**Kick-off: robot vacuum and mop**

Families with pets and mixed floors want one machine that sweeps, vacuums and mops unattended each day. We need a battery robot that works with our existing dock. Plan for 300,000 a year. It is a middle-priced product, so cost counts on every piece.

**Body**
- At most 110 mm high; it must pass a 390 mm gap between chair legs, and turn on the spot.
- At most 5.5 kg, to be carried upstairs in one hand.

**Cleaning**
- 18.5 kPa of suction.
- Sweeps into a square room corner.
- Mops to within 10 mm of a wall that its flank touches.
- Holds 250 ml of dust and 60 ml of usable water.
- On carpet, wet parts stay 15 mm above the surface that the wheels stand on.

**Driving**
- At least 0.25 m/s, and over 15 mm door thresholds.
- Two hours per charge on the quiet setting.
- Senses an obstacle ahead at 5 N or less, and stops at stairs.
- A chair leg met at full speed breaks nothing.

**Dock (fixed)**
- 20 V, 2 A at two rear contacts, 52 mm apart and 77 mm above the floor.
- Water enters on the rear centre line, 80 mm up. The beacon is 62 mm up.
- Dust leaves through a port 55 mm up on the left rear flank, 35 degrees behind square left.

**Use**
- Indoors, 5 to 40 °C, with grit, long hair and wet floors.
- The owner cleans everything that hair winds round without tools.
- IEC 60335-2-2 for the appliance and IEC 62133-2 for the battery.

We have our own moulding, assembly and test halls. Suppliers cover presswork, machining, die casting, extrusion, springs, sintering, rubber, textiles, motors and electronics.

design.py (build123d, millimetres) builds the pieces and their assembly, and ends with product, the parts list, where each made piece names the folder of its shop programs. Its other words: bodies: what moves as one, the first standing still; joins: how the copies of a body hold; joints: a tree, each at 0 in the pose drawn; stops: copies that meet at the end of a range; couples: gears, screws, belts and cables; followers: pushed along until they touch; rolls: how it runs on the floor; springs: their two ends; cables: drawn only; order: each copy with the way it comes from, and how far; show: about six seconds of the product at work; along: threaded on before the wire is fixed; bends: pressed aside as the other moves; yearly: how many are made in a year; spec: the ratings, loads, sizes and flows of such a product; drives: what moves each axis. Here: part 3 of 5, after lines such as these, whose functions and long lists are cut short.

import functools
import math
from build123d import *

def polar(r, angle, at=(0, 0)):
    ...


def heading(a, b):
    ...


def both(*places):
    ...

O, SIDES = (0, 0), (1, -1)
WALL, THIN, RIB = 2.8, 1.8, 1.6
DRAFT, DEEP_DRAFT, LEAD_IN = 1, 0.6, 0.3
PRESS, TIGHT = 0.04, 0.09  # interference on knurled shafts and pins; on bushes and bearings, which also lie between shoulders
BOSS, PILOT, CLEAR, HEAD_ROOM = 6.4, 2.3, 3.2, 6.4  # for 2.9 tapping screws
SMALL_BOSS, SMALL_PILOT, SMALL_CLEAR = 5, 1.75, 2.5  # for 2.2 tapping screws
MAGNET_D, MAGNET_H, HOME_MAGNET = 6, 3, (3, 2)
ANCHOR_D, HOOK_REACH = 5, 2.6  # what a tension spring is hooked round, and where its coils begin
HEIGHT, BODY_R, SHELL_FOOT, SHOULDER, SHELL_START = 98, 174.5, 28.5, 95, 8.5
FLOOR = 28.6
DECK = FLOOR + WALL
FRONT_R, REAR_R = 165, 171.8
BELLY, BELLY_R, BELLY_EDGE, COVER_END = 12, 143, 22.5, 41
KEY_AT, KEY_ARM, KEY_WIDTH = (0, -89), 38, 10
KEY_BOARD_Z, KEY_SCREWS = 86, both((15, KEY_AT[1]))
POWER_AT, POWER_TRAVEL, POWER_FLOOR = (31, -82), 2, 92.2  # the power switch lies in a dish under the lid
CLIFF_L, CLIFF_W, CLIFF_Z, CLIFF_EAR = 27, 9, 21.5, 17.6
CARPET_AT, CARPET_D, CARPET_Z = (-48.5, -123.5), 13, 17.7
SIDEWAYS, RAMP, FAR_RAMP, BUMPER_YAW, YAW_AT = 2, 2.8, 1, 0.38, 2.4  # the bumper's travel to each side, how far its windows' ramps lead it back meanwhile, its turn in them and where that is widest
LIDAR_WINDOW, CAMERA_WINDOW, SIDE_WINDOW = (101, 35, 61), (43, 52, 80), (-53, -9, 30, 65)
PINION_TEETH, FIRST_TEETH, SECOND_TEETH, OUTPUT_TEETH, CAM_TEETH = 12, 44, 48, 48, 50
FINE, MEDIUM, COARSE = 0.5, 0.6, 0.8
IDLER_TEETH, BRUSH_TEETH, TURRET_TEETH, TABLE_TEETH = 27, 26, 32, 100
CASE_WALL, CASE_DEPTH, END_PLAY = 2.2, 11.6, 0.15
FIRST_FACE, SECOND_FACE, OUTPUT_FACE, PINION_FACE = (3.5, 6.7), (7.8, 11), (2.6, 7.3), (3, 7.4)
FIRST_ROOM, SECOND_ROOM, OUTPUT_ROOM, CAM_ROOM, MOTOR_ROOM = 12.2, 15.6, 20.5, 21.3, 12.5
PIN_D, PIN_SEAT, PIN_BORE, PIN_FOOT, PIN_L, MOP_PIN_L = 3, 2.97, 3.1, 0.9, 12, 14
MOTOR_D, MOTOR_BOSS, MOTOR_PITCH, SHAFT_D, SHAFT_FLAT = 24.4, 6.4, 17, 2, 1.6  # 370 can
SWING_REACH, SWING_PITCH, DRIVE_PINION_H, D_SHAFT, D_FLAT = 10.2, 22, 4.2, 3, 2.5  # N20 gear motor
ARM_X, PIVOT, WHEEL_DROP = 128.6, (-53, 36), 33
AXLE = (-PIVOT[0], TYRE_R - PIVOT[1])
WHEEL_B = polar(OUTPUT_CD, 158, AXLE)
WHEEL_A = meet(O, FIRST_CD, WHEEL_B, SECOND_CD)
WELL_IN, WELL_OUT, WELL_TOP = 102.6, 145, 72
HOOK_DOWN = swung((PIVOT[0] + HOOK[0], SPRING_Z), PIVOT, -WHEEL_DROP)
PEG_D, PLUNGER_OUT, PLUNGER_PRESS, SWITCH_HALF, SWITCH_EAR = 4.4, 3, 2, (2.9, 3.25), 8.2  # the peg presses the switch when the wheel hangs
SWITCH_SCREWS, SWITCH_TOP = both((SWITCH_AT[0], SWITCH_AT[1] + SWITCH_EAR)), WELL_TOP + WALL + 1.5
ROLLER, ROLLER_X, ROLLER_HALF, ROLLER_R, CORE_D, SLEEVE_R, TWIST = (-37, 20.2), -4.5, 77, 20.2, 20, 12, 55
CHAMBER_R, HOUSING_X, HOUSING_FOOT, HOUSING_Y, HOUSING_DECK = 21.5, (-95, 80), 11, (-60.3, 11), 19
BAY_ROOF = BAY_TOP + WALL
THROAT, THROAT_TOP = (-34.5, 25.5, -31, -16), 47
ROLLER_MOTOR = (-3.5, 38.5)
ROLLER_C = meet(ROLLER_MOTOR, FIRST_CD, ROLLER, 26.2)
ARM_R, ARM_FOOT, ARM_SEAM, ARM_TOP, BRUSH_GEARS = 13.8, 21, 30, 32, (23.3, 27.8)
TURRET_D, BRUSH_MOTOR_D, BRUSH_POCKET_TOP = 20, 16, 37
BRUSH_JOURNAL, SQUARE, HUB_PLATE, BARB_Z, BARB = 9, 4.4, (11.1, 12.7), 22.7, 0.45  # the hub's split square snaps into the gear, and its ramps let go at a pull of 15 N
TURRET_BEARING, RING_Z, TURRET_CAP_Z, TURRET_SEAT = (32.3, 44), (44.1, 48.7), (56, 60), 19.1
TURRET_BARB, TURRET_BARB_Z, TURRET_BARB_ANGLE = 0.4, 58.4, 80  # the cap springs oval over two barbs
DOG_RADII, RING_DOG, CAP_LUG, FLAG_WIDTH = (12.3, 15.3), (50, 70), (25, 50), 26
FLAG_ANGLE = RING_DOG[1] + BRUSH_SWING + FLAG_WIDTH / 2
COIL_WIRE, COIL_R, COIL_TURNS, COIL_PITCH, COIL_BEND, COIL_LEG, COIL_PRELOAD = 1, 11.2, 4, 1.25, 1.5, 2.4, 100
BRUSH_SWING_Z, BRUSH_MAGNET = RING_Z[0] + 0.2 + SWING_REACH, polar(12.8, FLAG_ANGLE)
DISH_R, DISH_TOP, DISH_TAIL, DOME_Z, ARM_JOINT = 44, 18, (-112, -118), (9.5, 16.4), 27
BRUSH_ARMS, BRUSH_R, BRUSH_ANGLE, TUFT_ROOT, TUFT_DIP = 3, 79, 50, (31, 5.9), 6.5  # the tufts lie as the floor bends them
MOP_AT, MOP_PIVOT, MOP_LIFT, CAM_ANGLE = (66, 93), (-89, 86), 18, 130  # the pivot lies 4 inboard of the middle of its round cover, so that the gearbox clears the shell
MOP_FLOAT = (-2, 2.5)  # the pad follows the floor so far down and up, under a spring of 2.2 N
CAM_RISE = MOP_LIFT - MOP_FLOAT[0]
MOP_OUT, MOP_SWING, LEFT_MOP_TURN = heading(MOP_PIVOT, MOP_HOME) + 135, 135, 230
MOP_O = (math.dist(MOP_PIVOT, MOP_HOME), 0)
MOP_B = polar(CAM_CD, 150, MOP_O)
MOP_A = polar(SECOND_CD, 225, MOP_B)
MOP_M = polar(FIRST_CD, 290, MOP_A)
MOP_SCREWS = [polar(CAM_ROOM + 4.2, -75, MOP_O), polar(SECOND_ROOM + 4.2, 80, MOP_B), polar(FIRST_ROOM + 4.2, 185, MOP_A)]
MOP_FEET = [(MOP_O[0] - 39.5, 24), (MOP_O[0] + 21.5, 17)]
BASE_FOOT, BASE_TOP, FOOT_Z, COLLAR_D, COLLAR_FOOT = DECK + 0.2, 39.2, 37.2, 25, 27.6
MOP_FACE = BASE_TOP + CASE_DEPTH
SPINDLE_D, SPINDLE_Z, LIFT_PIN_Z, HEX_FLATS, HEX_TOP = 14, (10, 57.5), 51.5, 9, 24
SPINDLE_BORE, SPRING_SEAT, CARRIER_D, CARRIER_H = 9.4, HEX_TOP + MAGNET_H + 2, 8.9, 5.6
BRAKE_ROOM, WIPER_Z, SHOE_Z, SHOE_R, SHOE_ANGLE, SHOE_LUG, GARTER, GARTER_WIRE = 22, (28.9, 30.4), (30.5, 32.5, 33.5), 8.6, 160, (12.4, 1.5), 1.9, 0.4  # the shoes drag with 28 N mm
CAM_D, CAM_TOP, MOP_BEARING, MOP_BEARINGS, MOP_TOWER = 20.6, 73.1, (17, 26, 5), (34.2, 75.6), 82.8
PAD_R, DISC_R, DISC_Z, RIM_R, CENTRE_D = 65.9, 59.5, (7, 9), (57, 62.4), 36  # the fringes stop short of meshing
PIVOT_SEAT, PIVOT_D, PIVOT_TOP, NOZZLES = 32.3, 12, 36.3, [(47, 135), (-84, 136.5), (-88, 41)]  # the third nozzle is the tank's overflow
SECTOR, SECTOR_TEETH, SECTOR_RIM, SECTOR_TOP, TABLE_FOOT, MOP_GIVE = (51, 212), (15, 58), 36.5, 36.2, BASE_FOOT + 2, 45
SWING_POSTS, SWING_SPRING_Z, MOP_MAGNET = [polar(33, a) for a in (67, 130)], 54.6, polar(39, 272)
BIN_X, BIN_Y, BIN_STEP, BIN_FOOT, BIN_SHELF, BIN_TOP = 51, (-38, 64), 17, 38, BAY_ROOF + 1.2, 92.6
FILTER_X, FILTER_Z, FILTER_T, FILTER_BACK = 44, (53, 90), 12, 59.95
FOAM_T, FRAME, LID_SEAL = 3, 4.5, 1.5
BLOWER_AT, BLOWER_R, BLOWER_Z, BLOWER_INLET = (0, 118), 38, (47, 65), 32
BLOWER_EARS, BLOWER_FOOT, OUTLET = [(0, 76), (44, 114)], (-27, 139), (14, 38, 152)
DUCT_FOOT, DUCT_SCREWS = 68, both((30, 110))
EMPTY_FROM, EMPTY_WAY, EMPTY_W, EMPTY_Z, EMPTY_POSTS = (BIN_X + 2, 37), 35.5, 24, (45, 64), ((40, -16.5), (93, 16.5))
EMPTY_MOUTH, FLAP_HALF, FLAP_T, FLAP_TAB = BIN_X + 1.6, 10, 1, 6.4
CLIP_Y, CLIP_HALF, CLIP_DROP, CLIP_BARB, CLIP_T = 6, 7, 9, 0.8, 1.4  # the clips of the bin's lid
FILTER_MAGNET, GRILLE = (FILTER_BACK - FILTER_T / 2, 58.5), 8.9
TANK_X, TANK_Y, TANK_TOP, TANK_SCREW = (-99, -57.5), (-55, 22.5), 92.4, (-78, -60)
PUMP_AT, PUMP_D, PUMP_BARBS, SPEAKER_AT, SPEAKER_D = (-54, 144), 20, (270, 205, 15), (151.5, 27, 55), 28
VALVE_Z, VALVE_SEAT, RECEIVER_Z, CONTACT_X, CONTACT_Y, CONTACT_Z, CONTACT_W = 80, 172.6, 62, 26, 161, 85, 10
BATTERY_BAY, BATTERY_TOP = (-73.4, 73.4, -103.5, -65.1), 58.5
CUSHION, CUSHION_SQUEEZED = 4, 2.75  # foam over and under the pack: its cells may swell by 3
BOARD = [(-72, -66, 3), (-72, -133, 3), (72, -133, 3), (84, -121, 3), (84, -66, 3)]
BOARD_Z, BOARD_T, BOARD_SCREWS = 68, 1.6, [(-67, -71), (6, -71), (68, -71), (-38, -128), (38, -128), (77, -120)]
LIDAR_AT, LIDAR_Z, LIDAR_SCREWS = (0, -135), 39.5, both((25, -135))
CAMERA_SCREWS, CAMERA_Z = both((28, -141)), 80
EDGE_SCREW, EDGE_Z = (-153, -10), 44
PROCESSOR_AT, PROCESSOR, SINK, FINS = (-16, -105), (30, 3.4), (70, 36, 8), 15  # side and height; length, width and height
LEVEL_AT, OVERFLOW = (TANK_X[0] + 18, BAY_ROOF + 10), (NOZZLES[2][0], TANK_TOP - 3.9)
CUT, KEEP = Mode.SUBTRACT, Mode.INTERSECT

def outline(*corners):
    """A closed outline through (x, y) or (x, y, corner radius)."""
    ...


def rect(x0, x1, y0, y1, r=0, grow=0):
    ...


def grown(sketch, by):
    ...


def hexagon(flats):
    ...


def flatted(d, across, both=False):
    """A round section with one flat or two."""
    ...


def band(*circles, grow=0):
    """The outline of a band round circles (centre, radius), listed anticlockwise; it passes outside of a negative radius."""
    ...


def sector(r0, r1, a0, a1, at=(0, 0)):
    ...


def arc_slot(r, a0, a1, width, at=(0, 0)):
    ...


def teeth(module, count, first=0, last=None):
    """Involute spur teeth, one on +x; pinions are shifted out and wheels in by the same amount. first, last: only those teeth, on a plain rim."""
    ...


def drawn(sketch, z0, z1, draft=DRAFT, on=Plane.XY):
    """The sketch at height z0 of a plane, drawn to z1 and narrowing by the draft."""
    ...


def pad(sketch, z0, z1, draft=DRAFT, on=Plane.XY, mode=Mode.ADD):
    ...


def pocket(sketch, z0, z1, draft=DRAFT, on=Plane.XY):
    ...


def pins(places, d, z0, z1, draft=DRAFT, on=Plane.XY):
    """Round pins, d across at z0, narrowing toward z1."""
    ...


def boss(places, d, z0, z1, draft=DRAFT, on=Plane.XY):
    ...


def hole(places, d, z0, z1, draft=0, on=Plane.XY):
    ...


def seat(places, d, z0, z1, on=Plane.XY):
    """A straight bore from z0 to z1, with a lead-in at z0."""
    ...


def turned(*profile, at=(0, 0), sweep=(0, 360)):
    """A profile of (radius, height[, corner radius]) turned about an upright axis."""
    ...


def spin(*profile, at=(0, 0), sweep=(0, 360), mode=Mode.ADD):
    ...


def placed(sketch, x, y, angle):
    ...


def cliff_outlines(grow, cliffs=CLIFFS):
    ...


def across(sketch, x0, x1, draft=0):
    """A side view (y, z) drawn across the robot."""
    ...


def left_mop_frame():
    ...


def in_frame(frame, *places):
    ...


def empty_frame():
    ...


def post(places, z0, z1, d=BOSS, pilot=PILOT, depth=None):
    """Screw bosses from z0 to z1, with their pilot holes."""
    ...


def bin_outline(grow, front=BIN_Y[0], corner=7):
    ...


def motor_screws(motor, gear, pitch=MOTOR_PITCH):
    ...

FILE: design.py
def make_turret_cap():
    low, high = TURRET_CAP_Z
    with BuildPart() as p:
        boss([O], 2 * DOG_RADII[0] - 0.8, high, low, 0.5)
        pad([sector(TURRET_D / 2, DOG_RADII[1], a, b) for a, b in (CAP_LUG, (FLAG_ANGLE - FLAG_WIDTH / 2, FLAG_ANGLE + FLAG_WIDTH / 2))], high, low, 0.5)
        pad(sector(*DOG_RADII, *CAP_LUG), high, low - 2.6, 0.5)
        seat([O], TURRET_SEAT + 0.1, low, high)
        hole([O], TURRET_SEAT + 2 * TURRET_BARB + 0.3, high, TURRET_BARB_Z - 0.1, 0)
        pad([rect(-2, 2, s * (BRUSH_MOTOR_D / 2 + 0.4), s * (TURRET_D / 2 + 0.5)) for s in SIDES], high, high - 2, 0)
        hole([BRUSH_MAGNET], HOME_MAGNET[0] + 0.05, high, high - HOME_MAGNET[1])
    return p.part


# The torsion spring's legs stand out radially, and pinch the ring's dog and the cap's lug together.
LEG_ASIDE = math.degrees(math.asin((COIL_WIRE / 2 + 0.06) / (COIL_R + COIL_BEND + COIL_LEG)))
LEG_TURN = math.degrees(math.atan(COIL_BEND / (COIL_R + COIL_BEND + COIL_LEG)))
COIL_FROM, COIL_FOOT = RING_DOG[1] + LEG_ASIDE - LEG_TURN, RING_Z[1] + COIL_WIRE / 2 + 0.2
COIL_SWEEP = 360 * COIL_TURNS + COIL_FROM - (CAP_LUG[0] - LEG_ASIDE + LEG_TURN)
COIL_TOP = COIL_FOOT + COIL_PITCH * COIL_SWEEP / 360


def coil_leg(angle, z, side):
    """From the coil's end outward: the three points of the bend, and the tip."""
    centre = polar(COIL_R + COIL_BEND, angle)
    bend = [polar(COIL_BEND, angle + 180 - side * a, centre) for a in (0, 45, 90)]
    return [(*point, z) for point in (*bend, polar(COIL_LEG, angle, bend[2]))]


COIL_LEGS = [coil_leg(COIL_FROM, COIL_FOOT, 1), coil_leg(COIL_FROM - COIL_SWEEP, COIL_TOP, -1)]


def make_arm_spring():
    with BuildPart() as p:
        boss([O], 2 * COIL_R + COIL_WIRE + 0.02, COIL_FOOT - COIL_WIRE / 2 - 0.01, COIL_TOP + COIL_WIRE / 2 + 0.01, 0)
        hole([O], 2 * COIL_R - COIL_WIRE - 0.02, RING_Z[1], TURRET_CAP_Z[1])
        for leg in COIL_LEGS:
            path = Wire([Edge.make_three_point_arc(*leg[:3]), Edge.make_line(*leg[2:])])
            add(Solid.sweep(Face(Wire.make_circle(COIL_WIRE / 2, Plane(leg[0], z_dir=path % 0))), path))
    return p.part


def make_brush_idler():
    with BuildPart() as p:
        pad(teeth(COARSE, IDLER_TEETH), *BRUSH_GEARS, 0)
        spin((3.6, BRUSH_GEARS[1]), (3.7, BRUSH_GEARS[1] - 2), (7.3, BRUSH_GEARS[1] - 2), (7.4, BRUSH_GEARS[1]), mode=CUT)
        boss([O], 6, BRUSH_GEARS[0], ARM_FOOT + 2 + END_PLAY)
        seat([O], PIN_BORE, ARM_FOOT + 2 + END_PLAY, ARM_SEAM)
    return p.part


def make_brush_gear():
    with BuildPart() as p:
        pad(teeth(COARSE, BRUSH_TEETH), *BRUSH_GEARS, 0)
        spin((5.8, BRUSH_GEARS[1]), (5.9, BRUSH_GEARS[1] - 2), (7.7, BRUSH_GEARS[1] - 2), (7.8, BRUSH_GEARS[1]), mode=CUT)
        boss([O], BRUSH_JOURNAL, BRUSH_GEARS[1], ARM_SEAM + 0.1, 0)
        boss([O], BRUSH_JOURNAL + 3, BRUSH_GEARS[0], ARM_FOOT + 2 + END_PLAY)
        boss([O], BRUSH_JOURNAL + 0.05, BRUSH_GEARS[0], HUB_PLATE[1], DEEP_DRAFT)
        pocket(rect(-SQUARE / 2, SQUARE / 2, -SQUARE / 2, SQUARE / 2, 0, 0.15), HUB_PLATE[1], BARB_Z, 0.5)
        hole([O], BRUSH_JOURNAL - 2.2, ARM_SEAM + 0.1, BARB_Z, 0.5)
    return p.part


@functools.cache
def make_brush_hub():
    (low, high), half = HUB_PLATE, SQUARE / 2
    prong = [(half, high), (half, BARB_Z - 0.05), (half + BARB, BARB_Z + 0.35), (half + BARB, BARB_Z + 0.7), (half - 0.3, BARB_Z + 2.4), (0.8, BARB_Z + 2.4), (0.7, high + 0.6)]
    with BuildPart() as p:
        spin((0, DOME_Z[0]), (3.1, DOME_Z[0]), (3.1, low), (8.5, low), (8.5, high), (0, high))
        pocket([placed(rect(6.8, 9, -1.2, 1.2), 0, 0, 120 * k + 60) for k in range(BRUSH_ARMS)], low, high, 0)  # keys the rubber
        add(drawn(outline(*prong, *[(-x, z) for x, z in prong[::-1]]), -5, 5, 0, Plane.XZ)[0] & drawn(rect(-5, 5, -half, half), high, ARM_SEAM, 0.5)[0])
    return p.part


def tuft_frames():
    return [Rot(0, 0, 360 / BRUSH_ARMS * k) * Pos(TUFT_ROOT[0], 0, TUFT_ROOT[1]) * Rot(0, 90 + TUFT_DIP, 0) for k in range(BRUSH_ARMS)]


def make_side_brush():
    foot, top = DOME_Z
    side = outline((6, 14), (20, 11.8, 20), (35.2, 7.2), (34.8, 3.6), (30, 4.4, 8), (20, 9, 12), (6, 11.2))
    arm = drawn(side, -4, 4, 0, Plane.XZ)[0] & drawn(outline((5, -3.6), (22, -2.3), (36, -2.6), (36, 2.6), (22, 2.3), (5, 3.6)), 0, 20, 0)[0]
    with BuildPart() as p:
        spin((3.1, foot + 0.1), (10.8, foot + 0.5, 2.5), (10.5, top), (3.1, top))
        with PolarLocations(0, BRUSH_ARMS):
            add(arm)
        hole([O], 13.4, top, HUB_PLATE[1] - 0.5, 2)
        add(make_brush_hub(), mode=CUT)
        add([Solid.make_cylinder(1.1, 6).moved(f) for f in tuft_frames()], mode=CUT)
    return p.part


@functools.cache
def make_tuft():
    length = BRUSH_R - TUFT_ROOT[0]
    with BuildPart() as p:
        boss([O], 2.2, 0, 8, 0)
        add([Solid.make_cylinder(0.42, length - 6, Plane((u * 0.5, v * 0.3, 6), z_dir=(u * -0.01, v * 0.04, 1))) for u, v in ((0, -2), (0, 2), (0, 0), (1, -1), (1, 1))])
    return p.part


# ---------------------------------------------------------------- mop drives
def mop_outline(grow):
    return band((MOP_O, CAM_ROOM), (MOP_B, SECOND_ROOM), (MOP_A, FIRST_ROOM), (MOP_M, MOTOR_ROOM - 0.5), grow=grow)

def make_mop_housing():
    seat_top = MOP_BEARINGS[1] + MOP_BEARING[2]
    with BuildPart() as p:
        pad(mop_outline(THIN), BASE_TOP, MOP_FACE, DEEP_DRAFT)
        boss(MOP_SCREWS, SMALL_BOSS + 1, BASE_TOP, BASE_TOP + 2, 0)
        boss([MOP_O], MOP_BEARING[1] + 4.4, MOP_FACE, MOP_TOWER, DEEP_DRAFT)
        pocket(mop_outline(0), BASE_TOP, MOP_FACE - CASE_WALL, DEEP_DRAFT)
        hole([MOP_O], MOP_BEARING[1] + 0.7, BASE_TOP + 5, MOP_BEARINGS[1], 0.5)
        hole([MOP_O], MOP_BEARING[1] - TIGHT, BASE_TOP + 5, seat_top)
        hole([MOP_O], 22, BASE_TOP + 5, seat_top + 0.5)
        hole([MOP_O], 6.1, seat_top, MOP_TOWER)
        hole(MOP_SCREWS, SMALL_CLEAR, BASE_TOP, BASE_TOP + 2)
        hole([MOP_M], MOTOR_BOSS + 0.1, MOP_FACE, BASE_TOP)
        hole(motor_screws(MOP_M, MOP_A), CLEAR, MOP_FACE, MOP_FACE - CASE_WALL)
        hole([MOP_A, MOP_B], PIN_D + 0.05, BASE_TOP, MOP_FACE - PIN_FOOT + 0.1)
    return p.part


def mop_base_features(foot):
    """What both bases have: wall, posts, bearing seat, and the collar that holds wiper and brake."""
    pad(mop_outline(THIN), foot, BASE_TOP, DEEP_DRAFT)
    pocket(mop_outline(-0.2), BASE_TOP, foot + 2, DEEP_DRAFT)
    boss([MOP_A, MOP_B], 6, foot + 1, BASE_TOP)
    seat([MOP_A, MOP_B], PIN_SEAT, BASE_TOP, MOP_FACE - PIN_FOOT - MOP_PIN_L)
    boss(MOP_SCREWS, SMALL_BOSS + 0.4, foot, BASE_TOP, DEEP_DRAFT)
    hole(MOP_SCREWS, SMALL_PILOT, BASE_TOP, BASE_FOOT + 1.5)
    boss([MOP_O], MOP_BEARING[1] + 3.6, foot + 1, BASE_TOP)
    boss([MOP_O], MOP_BEARING[1] + 3.6, foot + 1, BASE_FOOT, 0)
    boss([MOP_O], COLLAR_D, BASE_FOOT, COLLAR_FOOT)
    seat([MOP_O], MOP_BEARING[1] - TIGHT, BASE_TOP, MOP_BEARINGS[0])
    hole([MOP_O], BRAKE_ROOM + 0.1, MOP_BEARINGS[0], WIPER_Z[0], 0.5)
    reach, half = SHOE_LUG
    pocket(rect(MOP_O[0] - half, MOP_O[0] + half, -reach, reach, 0, 0.2), MOP_BEARINGS[0], SHOE_Z[1] - 0.1, 0)
    seat([MOP_O], SPINDLE_D + 0.6, COLLAR_FOOT, BASE_TOP)
    spin((9.2, COLLAR_FOOT), (10.2, COLLAR_FOOT), (10.1, COLLAR_FOOT + 0.3), (9.3, COLLAR_FOOT + 0.3), at=MOP_O, mode=CUT)


def make_mop_base():
    with BuildPart() as p:
        pad([band((foot, 3.6), (near, 6)) for foot, near in zip(MOP_FEET, (MOP_B, MOP_O))], FOOT_Z, BASE_TOP, 0)
        boss(MOP_FEET, BOSS, BASE_TOP, BASE_TOP + 1, 0)
        hole(MOP_FEET, CLEAR, FOOT_Z, BASE_TOP + 1)
        mop_base_features(BASE_FOOT)
    return p.part


def make_mop_turntable():
    plate, post_at = TABLE_FOOT + 2, SWING_POSTS[0]
    with BuildPart() as p:
        # The sector's rim ends against these two lugs
        pad([sector(20, SECTOR_RIM + 1.9, SECTOR[0] - 12, SECTOR[0]), sector(20, 41.5, SECTOR[1] + MOP_GIVE, heading(O, MOP_MAGNET) % 360 + 6)], TABLE_FOOT, plate, 0)
        pad(band((MOP_B, 8), (post_at, 2.8), (MOP_SCREWS[1], 2.8)), TABLE_FOOT, BASE_TOP, DEEP_DRAFT)
        boss([MOP_MAGNET], HOME_MAGNET[0] + 1.9, plate, plate + 1)
        hole([MOP_MAGNET], HOME_MAGNET[0] + 0.05, plate + 1, plate + 1 - HOME_MAGNET[1])
        post([post_at], plate, SWING_SPRING_Z + 0.8, ANCHOR_D - 0.2, SMALL_PILOT, 8)
        mop_base_features(TABLE_FOOT)
        boss([O], PIVOT_D + 4, TABLE_FOOT + 1, PIVOT_TOP + 2)
        boss([O], 5.6, PIVOT_TOP, BASE_TOP)
        hole([O], PIVOT_D + 0.25, TABLE_FOOT, PIVOT_TOP + 0.1, DRAFT)
        boss([O], 5.6, PIVOT_TOP + 0.1, PIVOT_SEAT, 0.5)
        hole([O], PILOT, PIVOT_SEAT, BASE_TOP)
        hole([MOP_A], PIN_SEAT, BASE_TOP, MOP_FACE - PIN_FOOT - MOP_PIN_L)
    return p.part


def make_swing_sector():
    plate = TABLE_FOOT - 0.2
    with BuildPart() as p:
        pad(teeth(COARSE, TABLE_TEETH, *SECTOR_TEETH), BASE_FOOT, SECTOR_TOP, 0)
        pad(sector(PIVOT_D / 2, 50, *SECTOR), BASE_FOOT, SECTOR_TOP, 0, mode=KEEP)
        hole([O], 2 * SECTOR_RIM, SECTOR_TOP, plate)
        boss([O], PIVOT_D + 5.6, BASE_FOOT, plate, 0)
        seat([O], PIVOT_D + 0.25, BASE_FOOT, plate)
        post(SWING_POSTS[1:], plate, SWING_SPRING_Z + 0.8, ANCHOR_D - 0.2, SMALL_PILOT, 8)
        hole(SWING_POSTS[1:], 2.4, BASE_FOOT, SWING_SPRING_Z - 9, 0.5)
    return p.part


def make_brake_shoe():
    """A garter spring draws two of them onto the spindle, and follows their wear."""
    (foot, flange, top), (reach, half) = SHOE_Z, SHOE_LUG
    with BuildPart() as p:
        r = SPINDLE_D / 2
        spin((r, foot), (SHOE_R, foot), (SHOE_R, flange), (BRAKE_ROOM / 2 - 0.4, flange), (BRAKE_ROOM / 2 - 0.4, top), (r + 0.6, top), (r, top - 0.6), sweep=(90 - SHOE_ANGLE / 2, 90 + SHOE_ANGLE / 2))
        pad(rect(-half, half, BRAKE_ROOM / 2 - 1, reach), flange, top, 0)
        pad(rect(-half, half, BRAKE_ROOM / 2 + 0.4, reach), top, MOP_BEARINGS[0] - 0.2, 0)  # stops under the bearing's outer ring
    return p.part


def make_spindle_seal():
    """A felt wiper keeps grit from brake and bearing."""
    return make_ring(BRAKE_ROOM + 0.2, SPINDLE_D - 0.3, 0, WIPER_Z[1] - WIPER_Z[0])


def cam_gap(offset, play):
    """The room over one of the two helical faces that lie offset above or below the lift pin's track."""
    radii, rise = (6, 12), CAM_RISE / CAM_ANGLE
    heights = [offset * math.hypot(1, rise * 180 / math.pi / r) for r in radii]
    sections = [Wire.make_polygon([(*polar(r, a), LIFT_PIN_Z + rise * a + h) for r, h in zip(radii, heights)] + [(*polar(r, a), 110) for r in radii[::-1]]) for a in range(-20, CAM_ANGLE + 21, 10)]
    half = PIN_D / 2 + 0.3 - play
    corner = polar(half / math.sin(math.radians(CAM_ANGLE / 2)), CAM_ANGLE / 2 + 180)
    between_posts = outline(corner, *[polar(30, a, corner) for a in (0, CAM_ANGLE / 2, CAM_ANGLE)])
    return Solid.make_loft(sections) & drawn(between_posts, CAM_TOP + 0.5, LIFT_PIN_Z - PIN_D / 2 - 0.05, 0.5)[0]


@functools.cache
def make_left_cam_gear():
    low, high = MOP_FACE - OUTPUT_FACE[1], MOP_FACE - OUTPUT_FACE[0]
    with BuildPart() as p:
        boss([O], CAM_D + 0.2, high - 2, CAM_TOP, 0.5)
        hole([O], SPINDLE_D + 1.05, CAM_TOP, high - 2, 0.5)
        with PolarLocations(0, 2):
            add(cam_gap(-PIN_D / 2 - 0.1, 0), mode=CUT)
        pad(teeth(COARSE, CAM_TEETH), low, high, 0)
        spin((11, high), (11.1, high - 2.2), (16.1, high - 2.2), (16.3, high), mode=CUT)
        boss([O], MOP_BEARING[0] + 1.2, low, BASE_TOP)
        boss([O], MOP_BEARING[0] + TIGHT, low, MOP_BEARINGS[0] + 0.4, 0)
        boss([O], MOP_BEARING[0] + TIGHT, MOP_BEARINGS[0] + 0.4, MOP_BEARINGS[0] - 0.4, 8)
        hole([O], SPINDLE_D + 0.65, high, BASE_FOOT, 0.5)
    return p.part


@functools.cache
def make_left_cam_cap():
    with BuildPart() as p:
        with PolarLocations(0, 2):
            add(cam_gap(PIN_D / 2 + 0.1, 0.1))
        spin((SPINDLE_D / 2 + 0.2, CAM_TOP), (CAM_D / 2, CAM_TOP), (CAM_D / 2 - 0.25, LIFT_PIN_Z - 2), (SPINDLE_D / 2 + 0.45, LIFT_PIN_Z - 2), mode=KEEP)
        boss([O], CAM_D, CAM_TOP, MOP_BEARINGS[1] - 0.5, 0)
        boss([O], MOP_BEARING[0] + 2, CAM_TOP, MOP_BEARINGS[1], 0)
        boss([O], MOP_BEARING[0] + TIGHT, CAM_TOP, MOP_BEARINGS[1] + MOP_BEARING[2], 0)
        hole([O], SPINDLE_D + 0.4, CAM_TOP, MOP_TOWER, 0.5)
    return p.part


def make_right_cam_gear():
    return mirror(make_left_cam_gear(), Plane.XZ)


def make_right_cam_cap():
    return mirror(make_left_cam_cap(), Plane.XZ)


def spindle_bore():
    return pins([O], SPINDLE_BORE, SPINDLE_Z[1], SPRING_SEAT, 0.5)


def make_mop_spindle():
    foot, top = SPINDLE_Z
    with BuildPart() as p:
        boss([O], SPINDLE_D, foot, top, 0)
        chamfer(p.edges().filter_by(GeomType.CIRCLE), 0.5)
        pocket(hexagon(HEX_FLATS + 0.3), foot, HEX_TOP + 0.1, 0.5)
        hole([O], MAGNET_D - TIGHT, foot, HEX_TOP + 0.1 + MAGNET_H)
        add(spindle_bore(), mode=CUT)
        slot = band(*[((0, LIFT_PIN_Z - travel + s * 0.1), PIN_D / 2 + 0.1) for travel, s in zip(MOP_FLOAT, (-1, 1))])
        pocket(slot, -SPINDLE_D, SPINDLE_D, 0, Plane.YZ)
        pocket([rect(-2, 2, s * (SPINDLE_D / 2 - 0.15), s * SPINDLE_D) for s in SIDES], foot, top, 0)  # the parting line lies on these flats, clear of shoes and wiper
    return p.part


def make_pin_carrier():
    """Slides in the spindle on top of the spring, and holds the lift pin."""
    with BuildPart() as p:
        boss([O], CARRIER_D, LIFT_PIN_Z - CARRIER_H / 2, LIFT_PIN_Z + CARRIER_H / 2, 0)
        chamfer(p.edges().filter_by(GeomType.CIRCLE), LEAD_IN)
        hole([(0, LIFT_PIN_Z)], PIN_D - PRESS, -CARRIER_D, CARRIER_D, 0, Plane.YZ)
    return p.part


@functools.cache
def make_mop_disc():
    low, high = DISC_Z
    with BuildPart() as p:
        spin((0, 1.5), (CENTRE_D / 2, 1.5, 1), (CENTRE_D / 2 + 0.1, low), (DISC_R, low), (DISC_R, high), (51, high), (50.8, high + 0.8), (49.6, high + 0.8), (49.4, high), (CENTRE_D / 2 - THIN, high), (CENTRE_D / 2 - 2, 3.5), (0, 3.5))
        boss([O], 12, 3, SPINDLE_Z[0])
        pad([placed(rect(5, CENTRE_D / 2 - 1, -0.75, 0.75), 0, 0, 60 * k) for k in range(6)], 3, high)
        pad(hexagon(HEX_FLATS + 0.1), SPINDLE_Z[0], HEX_TOP, 0.5)
        hole([O], MAGNET_D + 0.05, HEX_TOP, HEX_TOP - MAGNET_H)
        hole([O], MAGNET_D - 0.8, HEX_TOP, 3.5, 0.5)
        pocket([arc_slot(r, 30 * k + turn, 30 * k + turn + 12, 2.4) for r, turn in ((55, 0), (44, 15)) for k in range(12)], low, high, 0)  # water passes to the cloth
    return p.part


def make_mop_rim():
    with BuildPart() as p:
        spin((DISC_R, DISC_Z[0]), (RIM_R[1], DISC_Z[0]), (RIM_R[1], DISC_Z[1] + 1.4, 1.5), (RIM_R[0], DISC_Z[1] + 1.4, 0.5), (RIM_R[0], DISC_Z[1]), (DISC_R, DISC_Z[1]))
    return p.part


def make_ring(outer, inner, z0, z1):
    with BuildPart() as p:
        boss([O], outer, z0, z1, 0)
        hole([O], inner, z0, z1)
    return p.part


def make_mop_cloth():
    return make_ring(2 * RIM_R[1], CENTRE_D + 1, 4, 6)


def make_mop_pile():
    # It has the height to which the floor presses it
    with BuildPart() as p:
        add(make_ring(2 * PAD_R - 3, CENTRE_D + 1, 2.5, 4))
        rows = [(23 + 5.2 * k, 24 + 6 * k) for k in range(8)]
        boss([polar(r, 360 / count * (k + row % 2 / 2)) for row, (r, count) in enumerate(rows) for k in range(count)], 3.8, 2.5, 0, 0)
        boss([polar(PAD_R - 1.7, 5 * k) for k in range(72)], 3.4, 4, 1, 0)
    return p.part


# ---------------------------------------------------------------- dust, air and water
def bin_form(sink):
    return drawn(bin_outline(-sink), BIN_TOP, BIN_SHELF + sink, DEEP_DRAFT) + drawn(bin_outline(-sink, BIN_STEP, 2.6), BIN_TOP, BIN_FOOT + sink, DEEP_DRAFT)


def filter_opening(grow):
    return rect(FRAME - FILTER_X, FILTER_X - FRAME, FILTER_Z[0] + FRAME, FILTER_Z[1] - FRAME, 2, grow)


def empty_opening(grow):
    return rect(EMPTY_FROM[1] - FLAP_HALF, EMPTY_FROM[1] + FLAP_HALF, EMPTY_Z[0] + 3.5, EMPTY_Z[1] - 4.5, 2, grow)


def flap_outline(grow):
    """It covers the opening, and its glued tab reaches forward."""
    return rect(EMPTY_FROM[1] - FLAP_HALF - FLAP_TAB + 0.2, EMPTY_FROM[1] + FLAP_HALF + 1.8, EMPTY_Z[0] + 1.7, EMPTY_Z[1] - 2.7, 2, grow)


def on_bin_side():
    """The plane of the flap's seat, which leans with the bin's wall."""
    return Plane(Pos(BIN_X - FLAP_T - 0.1, 0, BIN_TOP) * Rot(0, DEEP_DRAFT, 0) * Pos(0, 0, -BIN_TOP) * Plane.YZ.location)


def make_dust_bin():
    with BuildPart() as p:
        add(bin_form(0))
        chamfer(p.edges().group_by(Axis.Z)[0], 1.2)  # rides past the gaskets
        add(bin_form(THIN), mode=CUT)
        pad(rect(*THROAT, 3, THIN), BIN_SHELF + 1, BIN_SHELF + 11)  # chimney: dust can't fall back
        pocket(rect(*THROAT, 3), BIN_SHELF, BIN_SHELF + 11)
        front = FILTER_BACK - FILTER_T + 0.1
        pad([rect(s * (FILTER_X - 3), s * (BIN_X - 1.2), front - 2.2, front) for s in SIDES], BIN_FOOT + 1, FILTER_Z[1], DEEP_DRAFT)
        pad([rect(s * (FILTER_X + 0.05), s * (BIN_X - 1.2), front + 3, front + 5) for s in SIDES], BIN_FOOT + 1, FILTER_Z[0] + 20, 0.5)
        pad(rect(-BIN_X + 1.2, BIN_X - 1.2, front + 3, front + 5), BIN_FOOT + 1, FILTER_Z[0], 0.5)
        pocket(filter_opening(0), -BIN_Y[1] - 1, -BIN_Y[1] + 3, 0, Plane.XZ)
        # The flap lies sunk in a thickened field, so that it passes the gasket
        pad(rect(BIN_X - 3.4, BIN_X - 1.6, BIN_STEP + 1.5, front + 3.2), BIN_FOOT + 1, EMPTY_Z[1], 0.5)
        pocket(flap_outline(0.3), 0, 3, 0, on_bin_side())
        pocket(empty_opening(0), BIN_X + 1, BIN_X - 4, 0, Plane.YZ)
        pad([rect(s * (BIN_X - 1), s * (BIN_X + CLIP_BARB), CLIP_Y - 4, CLIP_Y + 4) for s in SIDES], BIN_TOP, BIN_TOP - CLIP_DROP, DEEP_DRAFT)  # the lid's clips catch under these
    return p.part


def clip_windows():
    return [rect(s * (BIN_X + 0.05), s * (BIN_X + CLIP_BARB + 0.1), CLIP_Y - 3.6, CLIP_Y + 3.6) for s in SIDES]


def make_bin_lid():
    with BuildPart() as p:
        pad(bin_outline(0), BIN_TOP, BIN_TOP + 2, 0)
        pad(bin_outline(0.3 - THIN - LID_SEAL), BIN_TOP, FILTER_Z[1] + 0.1, 0)
        pocket(bin_outline(0.3 - THIN - LID_SEAL - RIB), FILTER_Z[1] + 0.1, BIN_TOP, 0)
        y = FILTER_BACK - FILTER_T  # two wedges press the top of the filter onto its seal
        add([wedge for s in SIDES for wedge in across(outline((y - 2.2, BIN_TOP), (y, BIN_TOP), (y - 0.05, BIN_TOP - 3.4), (y - 1, BIN_TOP - 4.8), (y - 2.1, BIN_TOP - 4.8)), s * 26, s * 34)])
        pad(rect(-20, 20, -10, 22, 6), BIN_TOP, BIN_TOP - 8)  # finger grip
        pocket([rect(s * 2.5, s * 18, -8, 20, 4) for s in SIDES], BIN_TOP + 2, BIN_TOP - 6)
        pocket(rect(-0.7, 0.7, -6, 18), BIN_TOP - 8, BIN_TOP - 1, 0.5)
        # Two clips carry the bin when it is lifted by the grip; with the bin out, a fingertip pulls each off with 5 N
        x, catch = BIN_X + CLIP_BARB + 0.1, BIN_TOP - CLIP_DROP - 0.1
        pad([rect(s * (BIN_X - 1), s * (x + CLIP_T + 0.1), CLIP_Y - CLIP_HALF, CLIP_Y + CLIP_HALF) for s in SIDES], BIN_TOP, BIN_TOP + 2, 0)
        pad([rect(s * (x - 0.05), s * (x + CLIP_T + 0.1), CLIP_Y - CLIP_HALF, CLIP_Y + CLIP_HALF) for s in SIDES], BIN_TOP, catch - 7, 0.5)
        for s in SIDES:
            pad(outline((s * (x + 0.5), catch), (s * (BIN_X + 0.1), catch), (s * (BIN_X + 0.1), catch - 0.5), (s * (x + 0.5), catch - 3.5)), -CLIP_Y - 3.5, -CLIP_Y + 3.5, 0, Plane.XZ)
        pocket(clip_windows(), catch, BIN_TOP + 2, -0.5)
    return p.part


def make_bin_seal():
    """Squeezed by a fifth between skirt and bin."""
    with BuildPart() as p:
        pad(bin_outline(0.3 - THIN), BIN_TOP, FILTER_Z[1] + 0.2, 0)
        chamfer(p.edges().group_by(Axis.Z)[0], 0.5)
        pocket(bin_outline(0.3 - THIN - LID_SEAL), FILTER_Z[1], BIN_TOP, 0)
    return p.part


def make_bin_flap():
    """Glued by its tab only: the blower sucks it shut, the dock sucks it open."""
    with BuildPart() as p:
        pad(flap_outline(0), 0, FLAP_T, 0)
    return p.part


def make_foam_frame(opening):
    """Squeezed by a third."""
    with BuildPart() as p:
        pad(grown(opening, FRAME), 0, FOAM_T, 0)
        pocket(opening, 0, FOAM_T, 0)
    return p.part


def make_filter_gasket():
    return make_foam_frame(filter_opening(1.5))


def make_filter_seal():
    return make_foam_frame(filter_opening(0))


def emptying_mouth(grow):
    return rect(EMPTY_FROM[1] - 13.5, EMPTY_FROM[1] + 13.5, EMPTY_Z[0] + 0.7, EMPTY_Z[1] - 0.7, 2, grow)


def make_emptying_gasket():
    return make_foam_frame(emptying_mouth(0))


def make_blower_gasket():
    return make_ring(BLOWER_INLET + 14, BLOWER_INLET + 3.6, 0, 3.5)


DUCT_MOUTH = BIN_Y[1] + 1.8


def duct_form(sink):
    end, x = BLOWER_AT[1] + 25 - sink, FILTER_X + 1.5 - sink
    start = DUCT_MOUTH - (1 if sink else 0)
    half = [(x, start), (x - 0.1, DUCT_MOUTH + 4 - sink / 2, 2), (28 - sink, 86 - sink / 2, 8), (25 - sink, end, 18 - sink)]
    plan = outline(*half, *[(-c[0], *c[1:]) for c in half[::-1]])
    top, foot = FILTER_Z[1] + 1.5 - sink, FILTER_Z[0] - 1.5 + sink
    side = outline((start - 1, foot), (DUCT_MOUTH + 4 - sink / 2, foot + 0.1, 2), (82 - sink / 2, DUCT_FOOT - 0.4 + sink, 6), (end + 1, DUCT_FOOT + 0.3 + sink), (end + 1, top - 1), (start - 1, top))
    return drawn(plan, 0, HEIGHT, 0)[0] & across(side, -60, 60)[0]


def make_inlet_duct():
    with BuildPart() as p:
        add(duct_form(0))
        pad([rect(s * 20, x + s * 4, y - 4, y + 4, 2) for (x, y), s in zip(DUCT_SCREWS, SIDES)], DUCT_FOOT + 0.5, DUCT_FOOT + 2.5, 0)
        boss([BLOWER_AT], BLOWER_INLET + 14.6, DUCT_FOOT + 1, BLOWER_Z[1] + 2.45)
        add(duct_form(THIN), mode=CUT)
        hole([BLOWER_AT], BLOWER_INLET + 4, DUCT_FOOT - 2, DUCT_FOOT)
        slots = [rect(GRILLE * k + RIB / 2, GRILLE * (k + 1) - RIB / 2, 0, 200) for k in range(-2, 2)]  # the bars between them keep a finger from the impeller
        add([drawn(slot, DUCT_FOOT - 2, DUCT_FOOT + 5, 0)[0] & pins([BLOWER_AT], BLOWER_INLET + 3, 0, HEIGHT, 0)[0] for slot in slots], mode=CUT)
        hole(DUCT_SCREWS, 3.4, DUCT_FOOT, DUCT_FOOT + 3)
    return p.part


def inside_shell():
    return pins([O], 2 * REAR_R - 0.4, FLOOR, HEIGHT, 0.8)[0]


def outlet_outline(grow):
    return rect(OUTLET[0], OUTLET[1], *BLOWER_Z, 2, grow)


def exhaust_form(grow):
    rows = [(OUTLET[2] - 3, 0.03), (OUTLET[2], 0.06), (OUTLET[2] + 5, 1.8), (BODY_R, 2.1)]
    return Solid.make_loft([outlet_outline(out + grow).face().outer_wire().moved(Plane.XZ.offset(-y).location) for y, out in rows], ruled=True)


def make_exhaust_duct():
    with BuildPart() as p:
        add(exhaust_form(1.6))
        add(exhaust_form(0), mode=CUT)
        add(inside_shell(), mode=KEEP)
    return p.part


def make_silencer():
    with BuildPart() as p:
        pad(outlet_outline(2.1), 0, 6, 0)
    return p.part


def emptying_form(sink):
    """The duct along its own x, from the bin's side wall to the shell."""
    half, (low, high), r = EMPTY_W / 2 + 1.2 - sink, (EMPTY_Z[0] - 1.2 + sink, EMPTY_Z[1] + 1.2 - sink), 4.2 - sink
    side = [(half - 0.15, low, r), (half, EMPTY_Z[0] + 7), (half - 0.25, high, r)]
    return across(rect(-half, half, low, high, r) if sink else outline(*side, *[(-c[0], *c[1:]) for c in side[::-1]]), -15, 125, 0.5)[0]


def make_emptying_duct():
    into = empty_frame().inverse()
    with BuildPart() as p:
        add(emptying_form(0))
        pad([outline((x - 4, 0), (x + 4, 0), (x + 4, y + math.copysign(3.6, y), 2), (x - 4, y + math.copysign(3.6, y), 2)) for x, y in EMPTY_POSTS], EMPTY_Z[0] + 6, EMPTY_Z[0] + 8, 0)
        (y0, z0, _), (y1, z1, _) = (box := emptying_mouth(FRAME).bounding_box()).min, box.max
        flange = [drawn(rect(EMPTY_MOUTH - 1, EMPTY_MOUTH + 1.8, y0, y1), EMPTY_Z[0] + 7, z, 0.5)[0].moved(into) for z in (z0, z1)]
        add(flange)  # the flange backs the whole gasket
        add(emptying_form(1.7), mode=CUT)
        hole(EMPTY_POSTS, CLEAR, EMPTY_Z[0] + 6, EMPTY_Z[0] + 8)
        add(inside_shell().moved(into), mode=KEEP)
        add(drawn(rect(-200, EMPTY_MOUTH, -200, 200), 0, HEIGHT, 0)[0].moved(into), mode=CUT)
    return p.part


def tank_outline(grow):
    return rect(*TANK_X, BAY_ROOF, TANK_TOP, 4, grow)


TANK_BARBS = [(TANK_X[1] - 9, BAY_ROOF + 5), (TANK_X[1] - 20, TANK_TOP - 7), OVERFLOW]  # the overflow is also the vent: the tank takes no pressure, and what the dock gives too much runs onto the pad


def make_water_tank():
    x, y = TANK_SCREW
    with BuildPart() as p:
        pad(tank_outline(0), -TANK_Y[1], -TANK_Y[0], 0.5, Plane.XZ)
        pocket(tank_outline(-1.6), -TANK_Y[1], -TANK_Y[0] - THIN, 0.5, Plane.XZ)
        pad(rect(x - 6, x + 6, BAY_ROOF + 7.96, BAY_ROOF + 10.04), -TANK_Y[0] - 0.5, 4 - y, 0.5, Plane.XZ)
        hole([TANK_SCREW], CLEAR, BAY_ROOF + 7, BAY_ROOF + 11)
    return p.part


def make_tank_lid():
    face = -TANK_Y[1]
    with BuildPart() as p:
        pad(tank_outline(0), face, face - THIN, 0, Plane.XZ)
        pad(tank_outline(-1.7), face, face + 2, DRAFT, Plane.XZ)
        pocket(tank_outline(-2.9), face + 2, face, 0, Plane.XZ)
        barb = turned((0, 0), (1.7, 0), (1.7, 2.6), (2, 2.6), (1.55, 8 - THIN), (0, 8 - THIN))  # for 2.5 x 4 silicone tube
        add([barb.moved(Pos(x, TANK_Y[1] + THIN, z) * Rot(-90, 0, 0)) for x, z in TANK_BARBS])
        hole(TANK_BARBS[:2], 1.4, face, face - 8, 0, Plane.XZ)
        hole([OVERFLOW], 1.6, face, face - 8, 0, Plane.XZ)
        hole([LEVEL_AT], 3.1, face, face - THIN, 0, Plane.XZ)
    return p.part


def make_battery_cushion():
    with BuildPart() as p:
        pad(battery_outline(-5), 0, CUSHION, 0)
    return p.part


def make_pump_cradle():
    with BuildPart() as p:
        boss([O], PUMP_D + 3.8, 0, 14, 0)
        hole([O], PUMP_D - 0.5, 14, 2)
        hole([O], 8, 0, 2)
    return p.part


# ---------------------------------------------------------------- boards and contacts
def make_main_board():
    with BuildPart() as p:
        pad(outline(*BOARD), 0, BOARD_T, 0)
        hole(BOARD_SCREWS, CLEAR, 0, BOARD_T)
    return p.part


KEY_BOARD = rect(-20, POWER_AT[0] + 7, KEY_AT[1] - 12, KEY_AT[1] + 12, 2)


def make_key_board():
    with BuildPart() as p:
        pad(KEY_BOARD, 0, BOARD_T, 0)
        hole(KEY_SCREWS, 2.4, 0, BOARD_T)
    return p.part


def sink_profile():
    length, _, high = SINK
    fins = [(length - 1.6) / (FINS - 1) * k - length / 2 for k in range(FINS)]
    comb = [c for x in fins for c in ((x, 3), (x + 0.2, high), (x + 1.4, high), (x + 1.6, 3))]
    return [(length / 2, 0), (-length / 2, 0), *comb]


def make_heat_sink():
    with BuildPart() as p:
        pad(outline(*sink_profile()), -SINK[1] / 2, SINK[1] / 2, 0)
    return p.part


CONTACT_T, CONTACT_BEND, CONTACT_REACH, CONTACT_DROP, CONTACT_TAIL = 0.6, 0.6, 7.6, 15, 6


def make_charging_contact():
    t, r = CONTACT_T, CONTACT_BEND
    with BuildPart() as p:
        add(across(outline((-CONTACT_TAIL, 0), (CONTACT_REACH, 0, r + t), (CONTACT_REACH, -CONTACT_DROP), (CONTACT_REACH - t, -CONTACT_DROP), (CONTACT_REACH - t, -t, r), (-CONTACT_TAIL, -t)), -CONTACT_W / 2, CONTACT_W / 2))
        hole([O], CLEAR, -t, 0)
    return p.part


# ---------------------------------------------------------------- bought parts
def make_screw(d, length, head, high, tip):
    with BuildPart() as p:
        spin((0, -length), (d * (0.1 if tip > 1 else 0.38), -length), (d / 2, tip - length), (d / 2, 0), (head / 2, 0), (head / 2, high / 2), (head / 3.1, high), (0, high))
        pocket([rect(-head / 4, head / 4, -0.3, 0.3), rect(-0.3, 0.3, -head / 4, head / 4)], high, high / 2, 0)
    return p.part


def make_dowel(length):
    r = PIN_D / 2
    with BuildPart() as p:
        spin((0, 0), (r - 0.3, 0), (r, 0.3), (r, length - 0.3), (r - 0.3, length), (0, length))
    return p.part


def make_races(bore, outside, width, split):
    return make_ring(split, bore, 0, width), make_ring(outside, split + 0.1, 0, width)


def make_e_clip():
    with BuildPart() as p:
        add(make_ring(7, 3.2, 0, 0.6))
        pocket(outline(O, (4, -3), (4, 3)), 0, 0.6, 0)
    return p.part


def make_garter_spring():
    inner, half = SHOE_R - 0.15, GARTER / 2  # it squeezes the shoes
    outer, web, flange = inner + GARTER, inner + GARTER_WIRE, half - GARTER_WIRE
    with BuildPart() as p:
        spin((inner, -half), (outer, -half), (outer, -flange), (web, -flange), (web, flange), (outer, flange), (outer, half), (inner, half))
    return p.part


def make_slug(d, length):
    with BuildPart() as p:
        boss([O], d, 0, length, 0)
    return p.part

def make_motor(d, length, tail, nose=MOTOR_BOSS, pitch=MOTOR_PITCH, thread=3, shaft=SHAFT_D):
    """A can motor with its face at z = 0; tail: the encoder board or end cap."""
    with BuildPart() as p:
        spin((0, -length), (d / 2, -length, 0.8), (d / 2, 0, 0.8), (nose / 2, 0), (nose / 2, 1.8), (0, 1.8))
        boss([O], d - 4, -length, -length - tail, 0)
        hole([O], shaft + 0.1, 2, -length + 2)
        hole([(0, pitch / 2), (0, -pitch / 2)], thread, 0, -4)
    return p.part


def make_shaft(d, flat, inside, out):
    with BuildPart() as p:
        boss([O], d, -inside, 2.4, 0)
        pad(flatted(d, flat), 2.4, out, 0)
    return p.part


def make_brush_motor():
    with BuildPart() as p:
        boss([O], BRUSH_MOTOR_D, 0, -15, 0)
        pad(flatted(15.5, 12, True), -15, -42, 0)
        boss([O], 6, 0, 1.5, 0)
        hole([O], D_SHAFT + 0.1, 2, -10)
        hole([(0, 5.5), (0, -5.5)], 2, 0, -4)
    return p.part


def make_swing_motor():
    with BuildPart() as p:
        pad(rect(-4.9, 4.9, -SWING_PITCH / 2 - 3, SWING_PITCH / 2 + 3, 2.5), 0, -1.2, 0)
        pad(rect(-4.9, 4.9, -6, 6), -1.2, -10, 0)
        pad(placed(flatted(12, 9.8, True), 0, 0, 90), -10, -25, 0)
        boss([O], 9.6, -25, -29, 0)
        hole([O], D_SHAFT + 0.1, 1, -8)
        hole([(0, SWING_PITCH / 2), (0, -SWING_PITCH / 2)], SMALL_CLEAR, 0, -1.2)
    return p.part


def volute(grow):
    x0, x1, y1 = OUTLET[0] - grow, OUTLET[1] + grow, OUTLET[2] - BLOWER_AT[1] - grow
    spiral = [(x0, math.sqrt((BLOWER_R - 8 + grow) ** 2 - x0 ** 2)), *[polar(BLOWER_R + grow - 8 * (360 - a) / 300, a) for a in range(90, 361, 30)]]
    with BuildSketch() as s:
        with BuildLine():
            Spline(*spiral)
            Polyline(spiral[-1], (x1, y1), (x0, y1), spiral[0])
        make_face()
    return s.sketch


def from_blower(*places):
    return [(x - BLOWER_AT[0], y - BLOWER_AT[1]) for x, y in places]


def make_blower():
    low, high = BLOWER_Z
    with BuildPart() as p:
        pad(volute(0), low, high, 0)
        pocket(volute(-1.6), low + 1.6, high - 1.6, 0)
        mouth = BLOWER_AT[1] - OUTLET[2]
        add(drawn(rect(OUTLET[0] - 1, OUTLET[1] + 1, low - 1, high + 1), mouth, mouth + 3.5, 0, Plane.XZ)[0] - drawn(outlet_outline(0), mouth, mouth + 3.5, 0, Plane.XZ), mode=CUT)
        boss([O], 44, low, DECK + 1.5, 0)
        boss([O], BLOWER_INLET + 3.6, high, DUCT_FOOT - 0.1, 0)
        hole([O], BLOWER_INLET, DUCT_FOOT, high - 2)
        hole([O], 4.1, low + 2, DECK + 5)
        for ear in from_blower(*BLOWER_EARS):
            pad(band((ear, 4.5), (polar(31, heading(O, ear)), 5)), low, low + 1.5, 0)
        hole(from_blower(*BLOWER_EARS), 5.4, low, low + 1.5)
        boss(from_blower(BLOWER_FOOT), 7, low + 1, 35, 0)
        hole(from_blower(BLOWER_FOOT), 3, 35, 42)
        boss(from_blower(*DUCT_SCREWS), 6, high - 5, DUCT_FOOT + 0.5, 0)
        hole(from_blower(*DUCT_SCREWS), 3, DUCT_FOOT + 0.5, high - 3.5)
    return p.part


def make_impeller():
    low, high = BLOWER_Z
    with BuildPart() as p:
        boss([O], 4, DECK + 5.2, low + 3, 0)
        spin((0, low + 2.5), (25, low + 2.5), (25, low + 3.5), (6, low + 4.5), (0, low + 10))
        pad([placed(outline((12, -0.5), (23.4, 8.4), (22.8, 9.2), (11.6, 0.4)), 0, 0, 40 * k) for k in range(9)], low + 3, high - 4, 0)
    return p.part


def make_grommet():
    with BuildPart() as p:
        spin((2, -1.5), (4, -1.5), (4, 0), (2.7, 0), (2.7, 1.5), (4, 1.5), (4, 3), (2, 3))
    return p.part


def make_filter():
    with BuildPart() as p:
        pad(filter_opening(FRAME), 0, FILTER_T, 0)
        pocket(filter_opening(0), 0, FILTER_T, 0)
        zigzag = [(-FILTER_X + 2 + 3 * k, 1 + (FILTER_T - 3) * (k % 2)) for k in range(29)]
        pad(outline(*zigzag, *[(x, z + 1.2) for x, z in zigzag[::-1]]), -FILTER_Z[0] - 2, -FILTER_Z[1] + 2, 0, Plane.XZ)
        hole([(FILTER_MAGNET[1], FILTER_T / 2)], MAGNET_D + 0.05, -FILTER_X, MAGNET_H - FILTER_X, 0, Plane.YZ)
    return p.part


def make_pump():
    with BuildPart() as p:
        boss([O], PUMP_D, 0, 26, 0)
        boss([O], PUMP_D + 3, 26, 38, 0)
        add([Solid.make_cone(1.7, 1.4, 7, Plane((*polar(10.5, a), 32), z_dir=(*polar(1, a), 0))) for a in PUMP_BARBS])
    return p.part


def make_refill_valve():
    with BuildPart() as p:
        spin((1.5, -1.1), (5.5, -1.1), (5.5, 0), (4, 0), (4, 7.8), (1.55, 7.8), (1.55, 10.6), (1.9, 10.6), (1.3, 13.8), (0.7, 13.8), (0.7, 3))
    return p.part


def battery_outline(grow):
    x0, x1, y0, y1 = BATTERY_BAY
    return rect(x0 + 1.7, x1 - 1.7, y0 + 1, y1 - 1, 6, grow)


def make_battery():
    with BuildPart() as p:
        pad(battery_outline(0), BELLY + WALL + CUSHION_SQUEEZED, BATTERY_TOP - CUSHION_SQUEEZED, 0)
        fillet(p.edges().group_by(Axis.Z)[-1], 2)
    return p.part


def make_lidar():
    with BuildPart() as p:
        boss([O], 42, 0, 5, 0)
        pad(band(*[((x, 0), 4) for x, _ in LIDAR_SCREWS]), 0, 2, 0)
        hole([(x, 0) for x, _ in LIDAR_SCREWS], CLEAR, 0, 2)
        hole([O], 8.1, 5, 1)
    return p.part


def make_lidar_head():
    with BuildPart() as p:
        boss([O], 8, 1.1, 5.3, 0)
        spin((0, 5.3), (18, 5.3), (18, 16, 2), (0, 16))
        hole([(-5, 9.5), (5, 9.5)], 6, 19, 14, 0, Plane.XZ)
    return p.part


def make_camera():
    """Camera, fill light and two line lasers in one housing."""
    half, low, high = CAMERA_WINDOW[0] - SIDEWAYS - 1, CAMERA_WINDOW[1] + 1, CAMERA_WINDOW[2] - 0.5
    with BuildPart() as p:
        pad(outline((-half, -157.5), (-half, -163), (-half + 8, -163), (-21, -168, 2), (21, -168, 2), (half - 8, -163), (half, -163), (half, -157.5)), low, high, 0)
        pad(rect(-half + 3, half - 3, -158, -146), low + 5, high, 0)
        pad([rect(x - 4, x + 4, -147, y + 4, 2) for x, y in CAMERA_SCREWS], CAMERA_Z - 2, CAMERA_Z, 0)
        hole(CAMERA_SCREWS, CLEAR, CAMERA_Z - 2, CAMERA_Z)
        pocket(rect(-19, 19, low + 2, high - 2, 2), 168, 167, 0, Plane.XZ)
        pocket([rect(s * (half - 6.5), s * (half - 2), low + 7, high - 7, 1) for s in SIDES], 163, 161.5, 0, Plane.XZ)
    return p.part


def make_camera_glass():
    low, high = CAMERA_WINDOW[1] + 1, CAMERA_WINDOW[2] - 0.5
    with BuildPart() as p:
        pad(rect(-19, 19, low + 2, high - 2, 2, -0.05), 167, 167.9, 0, Plane.XZ)
        hole([(0, low + 10)], 9, 167.9, 167.5, 0, Plane.XZ)
        boss([(0, low + 10)], 5, 167.5, 167.9, 0, Plane.XZ)
        hole([(-12, low + 10)], 2, 167.9, 167.5, 0, Plane.XZ)
    return p.part


EDGE_FRAME = Location((-156.5, -31, 0), 8)


def make_edge_sensor():
    with BuildPart() as p:
        pad(rect(-6.5, 5.5, -17, 15, 1.5), DECK + 4, 63, 0)
        pocket(rect(-14.5, 12.5, 42, 60.5, 1.5), -6.5, -5.5, 0, Plane.YZ)
        pocket(rect(-5, 3, 36.5, 39.5), -6.5, -5.5, 0, Plane.YZ)
        ear = in_frame(EDGE_FRAME.inverse(), EDGE_SCREW)[0]
        pad(band((ear, 3.4), ((1, 12), 4)), EDGE_Z, EDGE_Z + 2, 0)
        hole([ear], CLEAR, EDGE_Z, EDGE_Z + 2)
    return p.part


def make_edge_glass():
    with BuildPart() as p:
        pad(rect(-14.5, 12.5, 42, 60.5, 1.5, -0.05), -6.4, -5.5, 0, Plane.YZ)
    return p.part


def make_cliff_sensor():
    with BuildPart() as p:
        pad(cliff_outlines(-1.55, [(0, 0, 0)]), DECK + 1.2, CLIFF_Z + 1.2)
        hole(both((6, 0)), 4.6, CLIFF_Z, CLIFF_Z + 4)
    return p.part


def make_carpet_sensor():
    with BuildPart() as p:
        boss([O], CARPET_D + 0.15, CARPET_Z, FLOOR, 0.5)
    return p.part


def make_drop_switch():
    x, y = SWITCH_HALF
    with BuildPart() as p:
        pad(rect(-x, x, -y, y), HOOK_DOWN[1] - 3, SWITCH_TOP, 0)
        pad(rect(-4, 4, -y - PLUNGER_OUT - 1.2, SWITCH_EAR + 3, 1), WELL_TOP + WALL, SWITCH_TOP, 0)
        hole([(0, SWITCH_EAR)], SMALL_CLEAR, WELL_TOP, SWITCH_TOP)
        hole([(0, HOOK_DOWN[1])], 2.5, y, y - 2 - PLUNGER_OUT, 0, Plane.XZ)
    return p.part


def make_switch_plunger():
    with BuildPart() as p:
        boss([(0, HOOK_DOWN[1])], 2.4, SWITCH_HALF[1] - 2, SWITCH_HALF[1] + PLUNGER_OUT, 0, Plane.XZ)
    return p.part


def make_light_barrier():
    with BuildPart() as p:
        pad(rect(-6, 6, -2.5, 2.5), 0, 10, 0)
        pocket(rect(-2.6, 2.6, -3, 3), 2.5, 10, 0)
    return p.part


def make_lift_sensor():
    with BuildPart() as p:
        boss([O], 6, -2, 0, 0)
        pad(rect(-5, 5, -4, 4, 1), 0, 2.5, 0)
    return p.part


def make_processor():
    with BuildPart() as p:
        pad(rect(*[s * PROCESSOR[0] / 2 for s in SIDES * 2]), 0, 1, 0)
        pad(rect(*[s * (PROCESSOR[0] / 2 - 1.5) for s in SIDES * 2], 0.5), 1, PROCESSOR[1], 0)
    return p.part


def make_dock_receiver():
    with BuildPart() as p:
        spin((0, 0), (4, 0), (4, 3), (5.5, 3), (5.5, 8), (0, 8))
    return p.part


def make_level_sensor():
    with BuildPart() as p:
        spin((0, -5), (1.5, -5), (1.5, 0), (4, 0), (4, 3), (0, 3))
    return p.part


def make_power_switch():
    with BuildPart() as p:
        pad(rect(-4.5, 4.5, -2, 2), 0, 2.6, 0)
        pocket(rect(-POWER_TRAVEL / 2 - 1, POWER_TRAVEL / 2 + 1, -1.05, 1.05), 2.6, 0.8, 0)
    return p.part


def make_power_slider():
    with BuildPart() as p:
        pad(rect(POWER_TRAVEL / 2 - 1, POWER_TRAVEL / 2 + 1, -1, 1), 0.8, 7.4, 0)
    return p.part


def make_speaker():
    with BuildPart() as p:
        spin((0, 0), (SPEAKER_D / 2, 0), (SPEAKER_D / 2, 14), (12, 14), (4, 11), (0, 12.5))
    return p.part


# ---------------------------------------------------------------- places
FLIP = Rot(180, 0, 0)


def at(point, z=0, turn=0):
    return Location((point[0], point[1], z), turn)


def mesh(gear, count, phase, other, other_count):
    """The angle at which the other gear stands in mesh."""
    way = heading(gear, other)
    return way + 180 + 180 / other_count - (phase - way) * count / other_count


def train(count, output, second, first, motor):
    """Places of output gear, second gear, first gear, motor shaft and motor can in a three-stage gearbox."""
    b = mesh(output, count, 0, second, PINION_TEETH)
    a = mesh(second, SECOND_TEETH, b, first, PINION_TEETH)
    m = mesh(first, FIRST_TEETH, a, motor, PINION_TEETH)
    return [at(output), at(second, 0, b), at(first, 0, a), at(motor, 0, m), at(motor, 0, heading(motor, first))]


def on_arm(side, point, z=0):
    return Plane((side * ARM_X, *PIVOT), x_dir=(0, 1, 0), z_dir=(side, 0, 0)).location * Pos(point[0], side * point[1], z)


MOP_FRAMES = [left_mop_frame(), at(MOP_PIVOT, 0, MOP_OUT)]
MOP_AXES = [f * at(MOP_O) for f in MOP_FRAMES]
TRAINS = [[on_arm(s, O) * p for p in train(OUTPUT_TEETH, *[(x, s * y) for x, y in (AXLE, WHEEL_B, WHEEL_A, O)])] for s in SIDES]
TRAINS += [[f * Pos(0, 0, MOP_FACE) * FLIP * p for p in train(CAM_TEETH, *[(x, -y) for x, y in (MOP_O, MOP_B, MOP_A, MOP_M)])] for f in MOP_FRAMES]
OUTPUTS, SECONDS, FIRSTS, SHAFTS, CANS = map(list, zip(*TRAINS))
GEARCASE_FRAME = Plane.YZ.offset(HOUSING_X[1]).location
ROLLER_FRAME = Plane.YZ.offset(ROLLER_X).location * at(ROLLER)
SHAFTS.append(GEARCASE_FRAME * at(ROLLER_MOTOR, 0, mesh(ROLLER_C, FIRST_TEETH, 0, ROLLER_MOTOR, PINION_TEETH)))
CANS.append(GEARCASE_FRAME * at(ROLLER_MOTOR, 0, heading(ROLLER_MOTOR, ROLLER_C)))
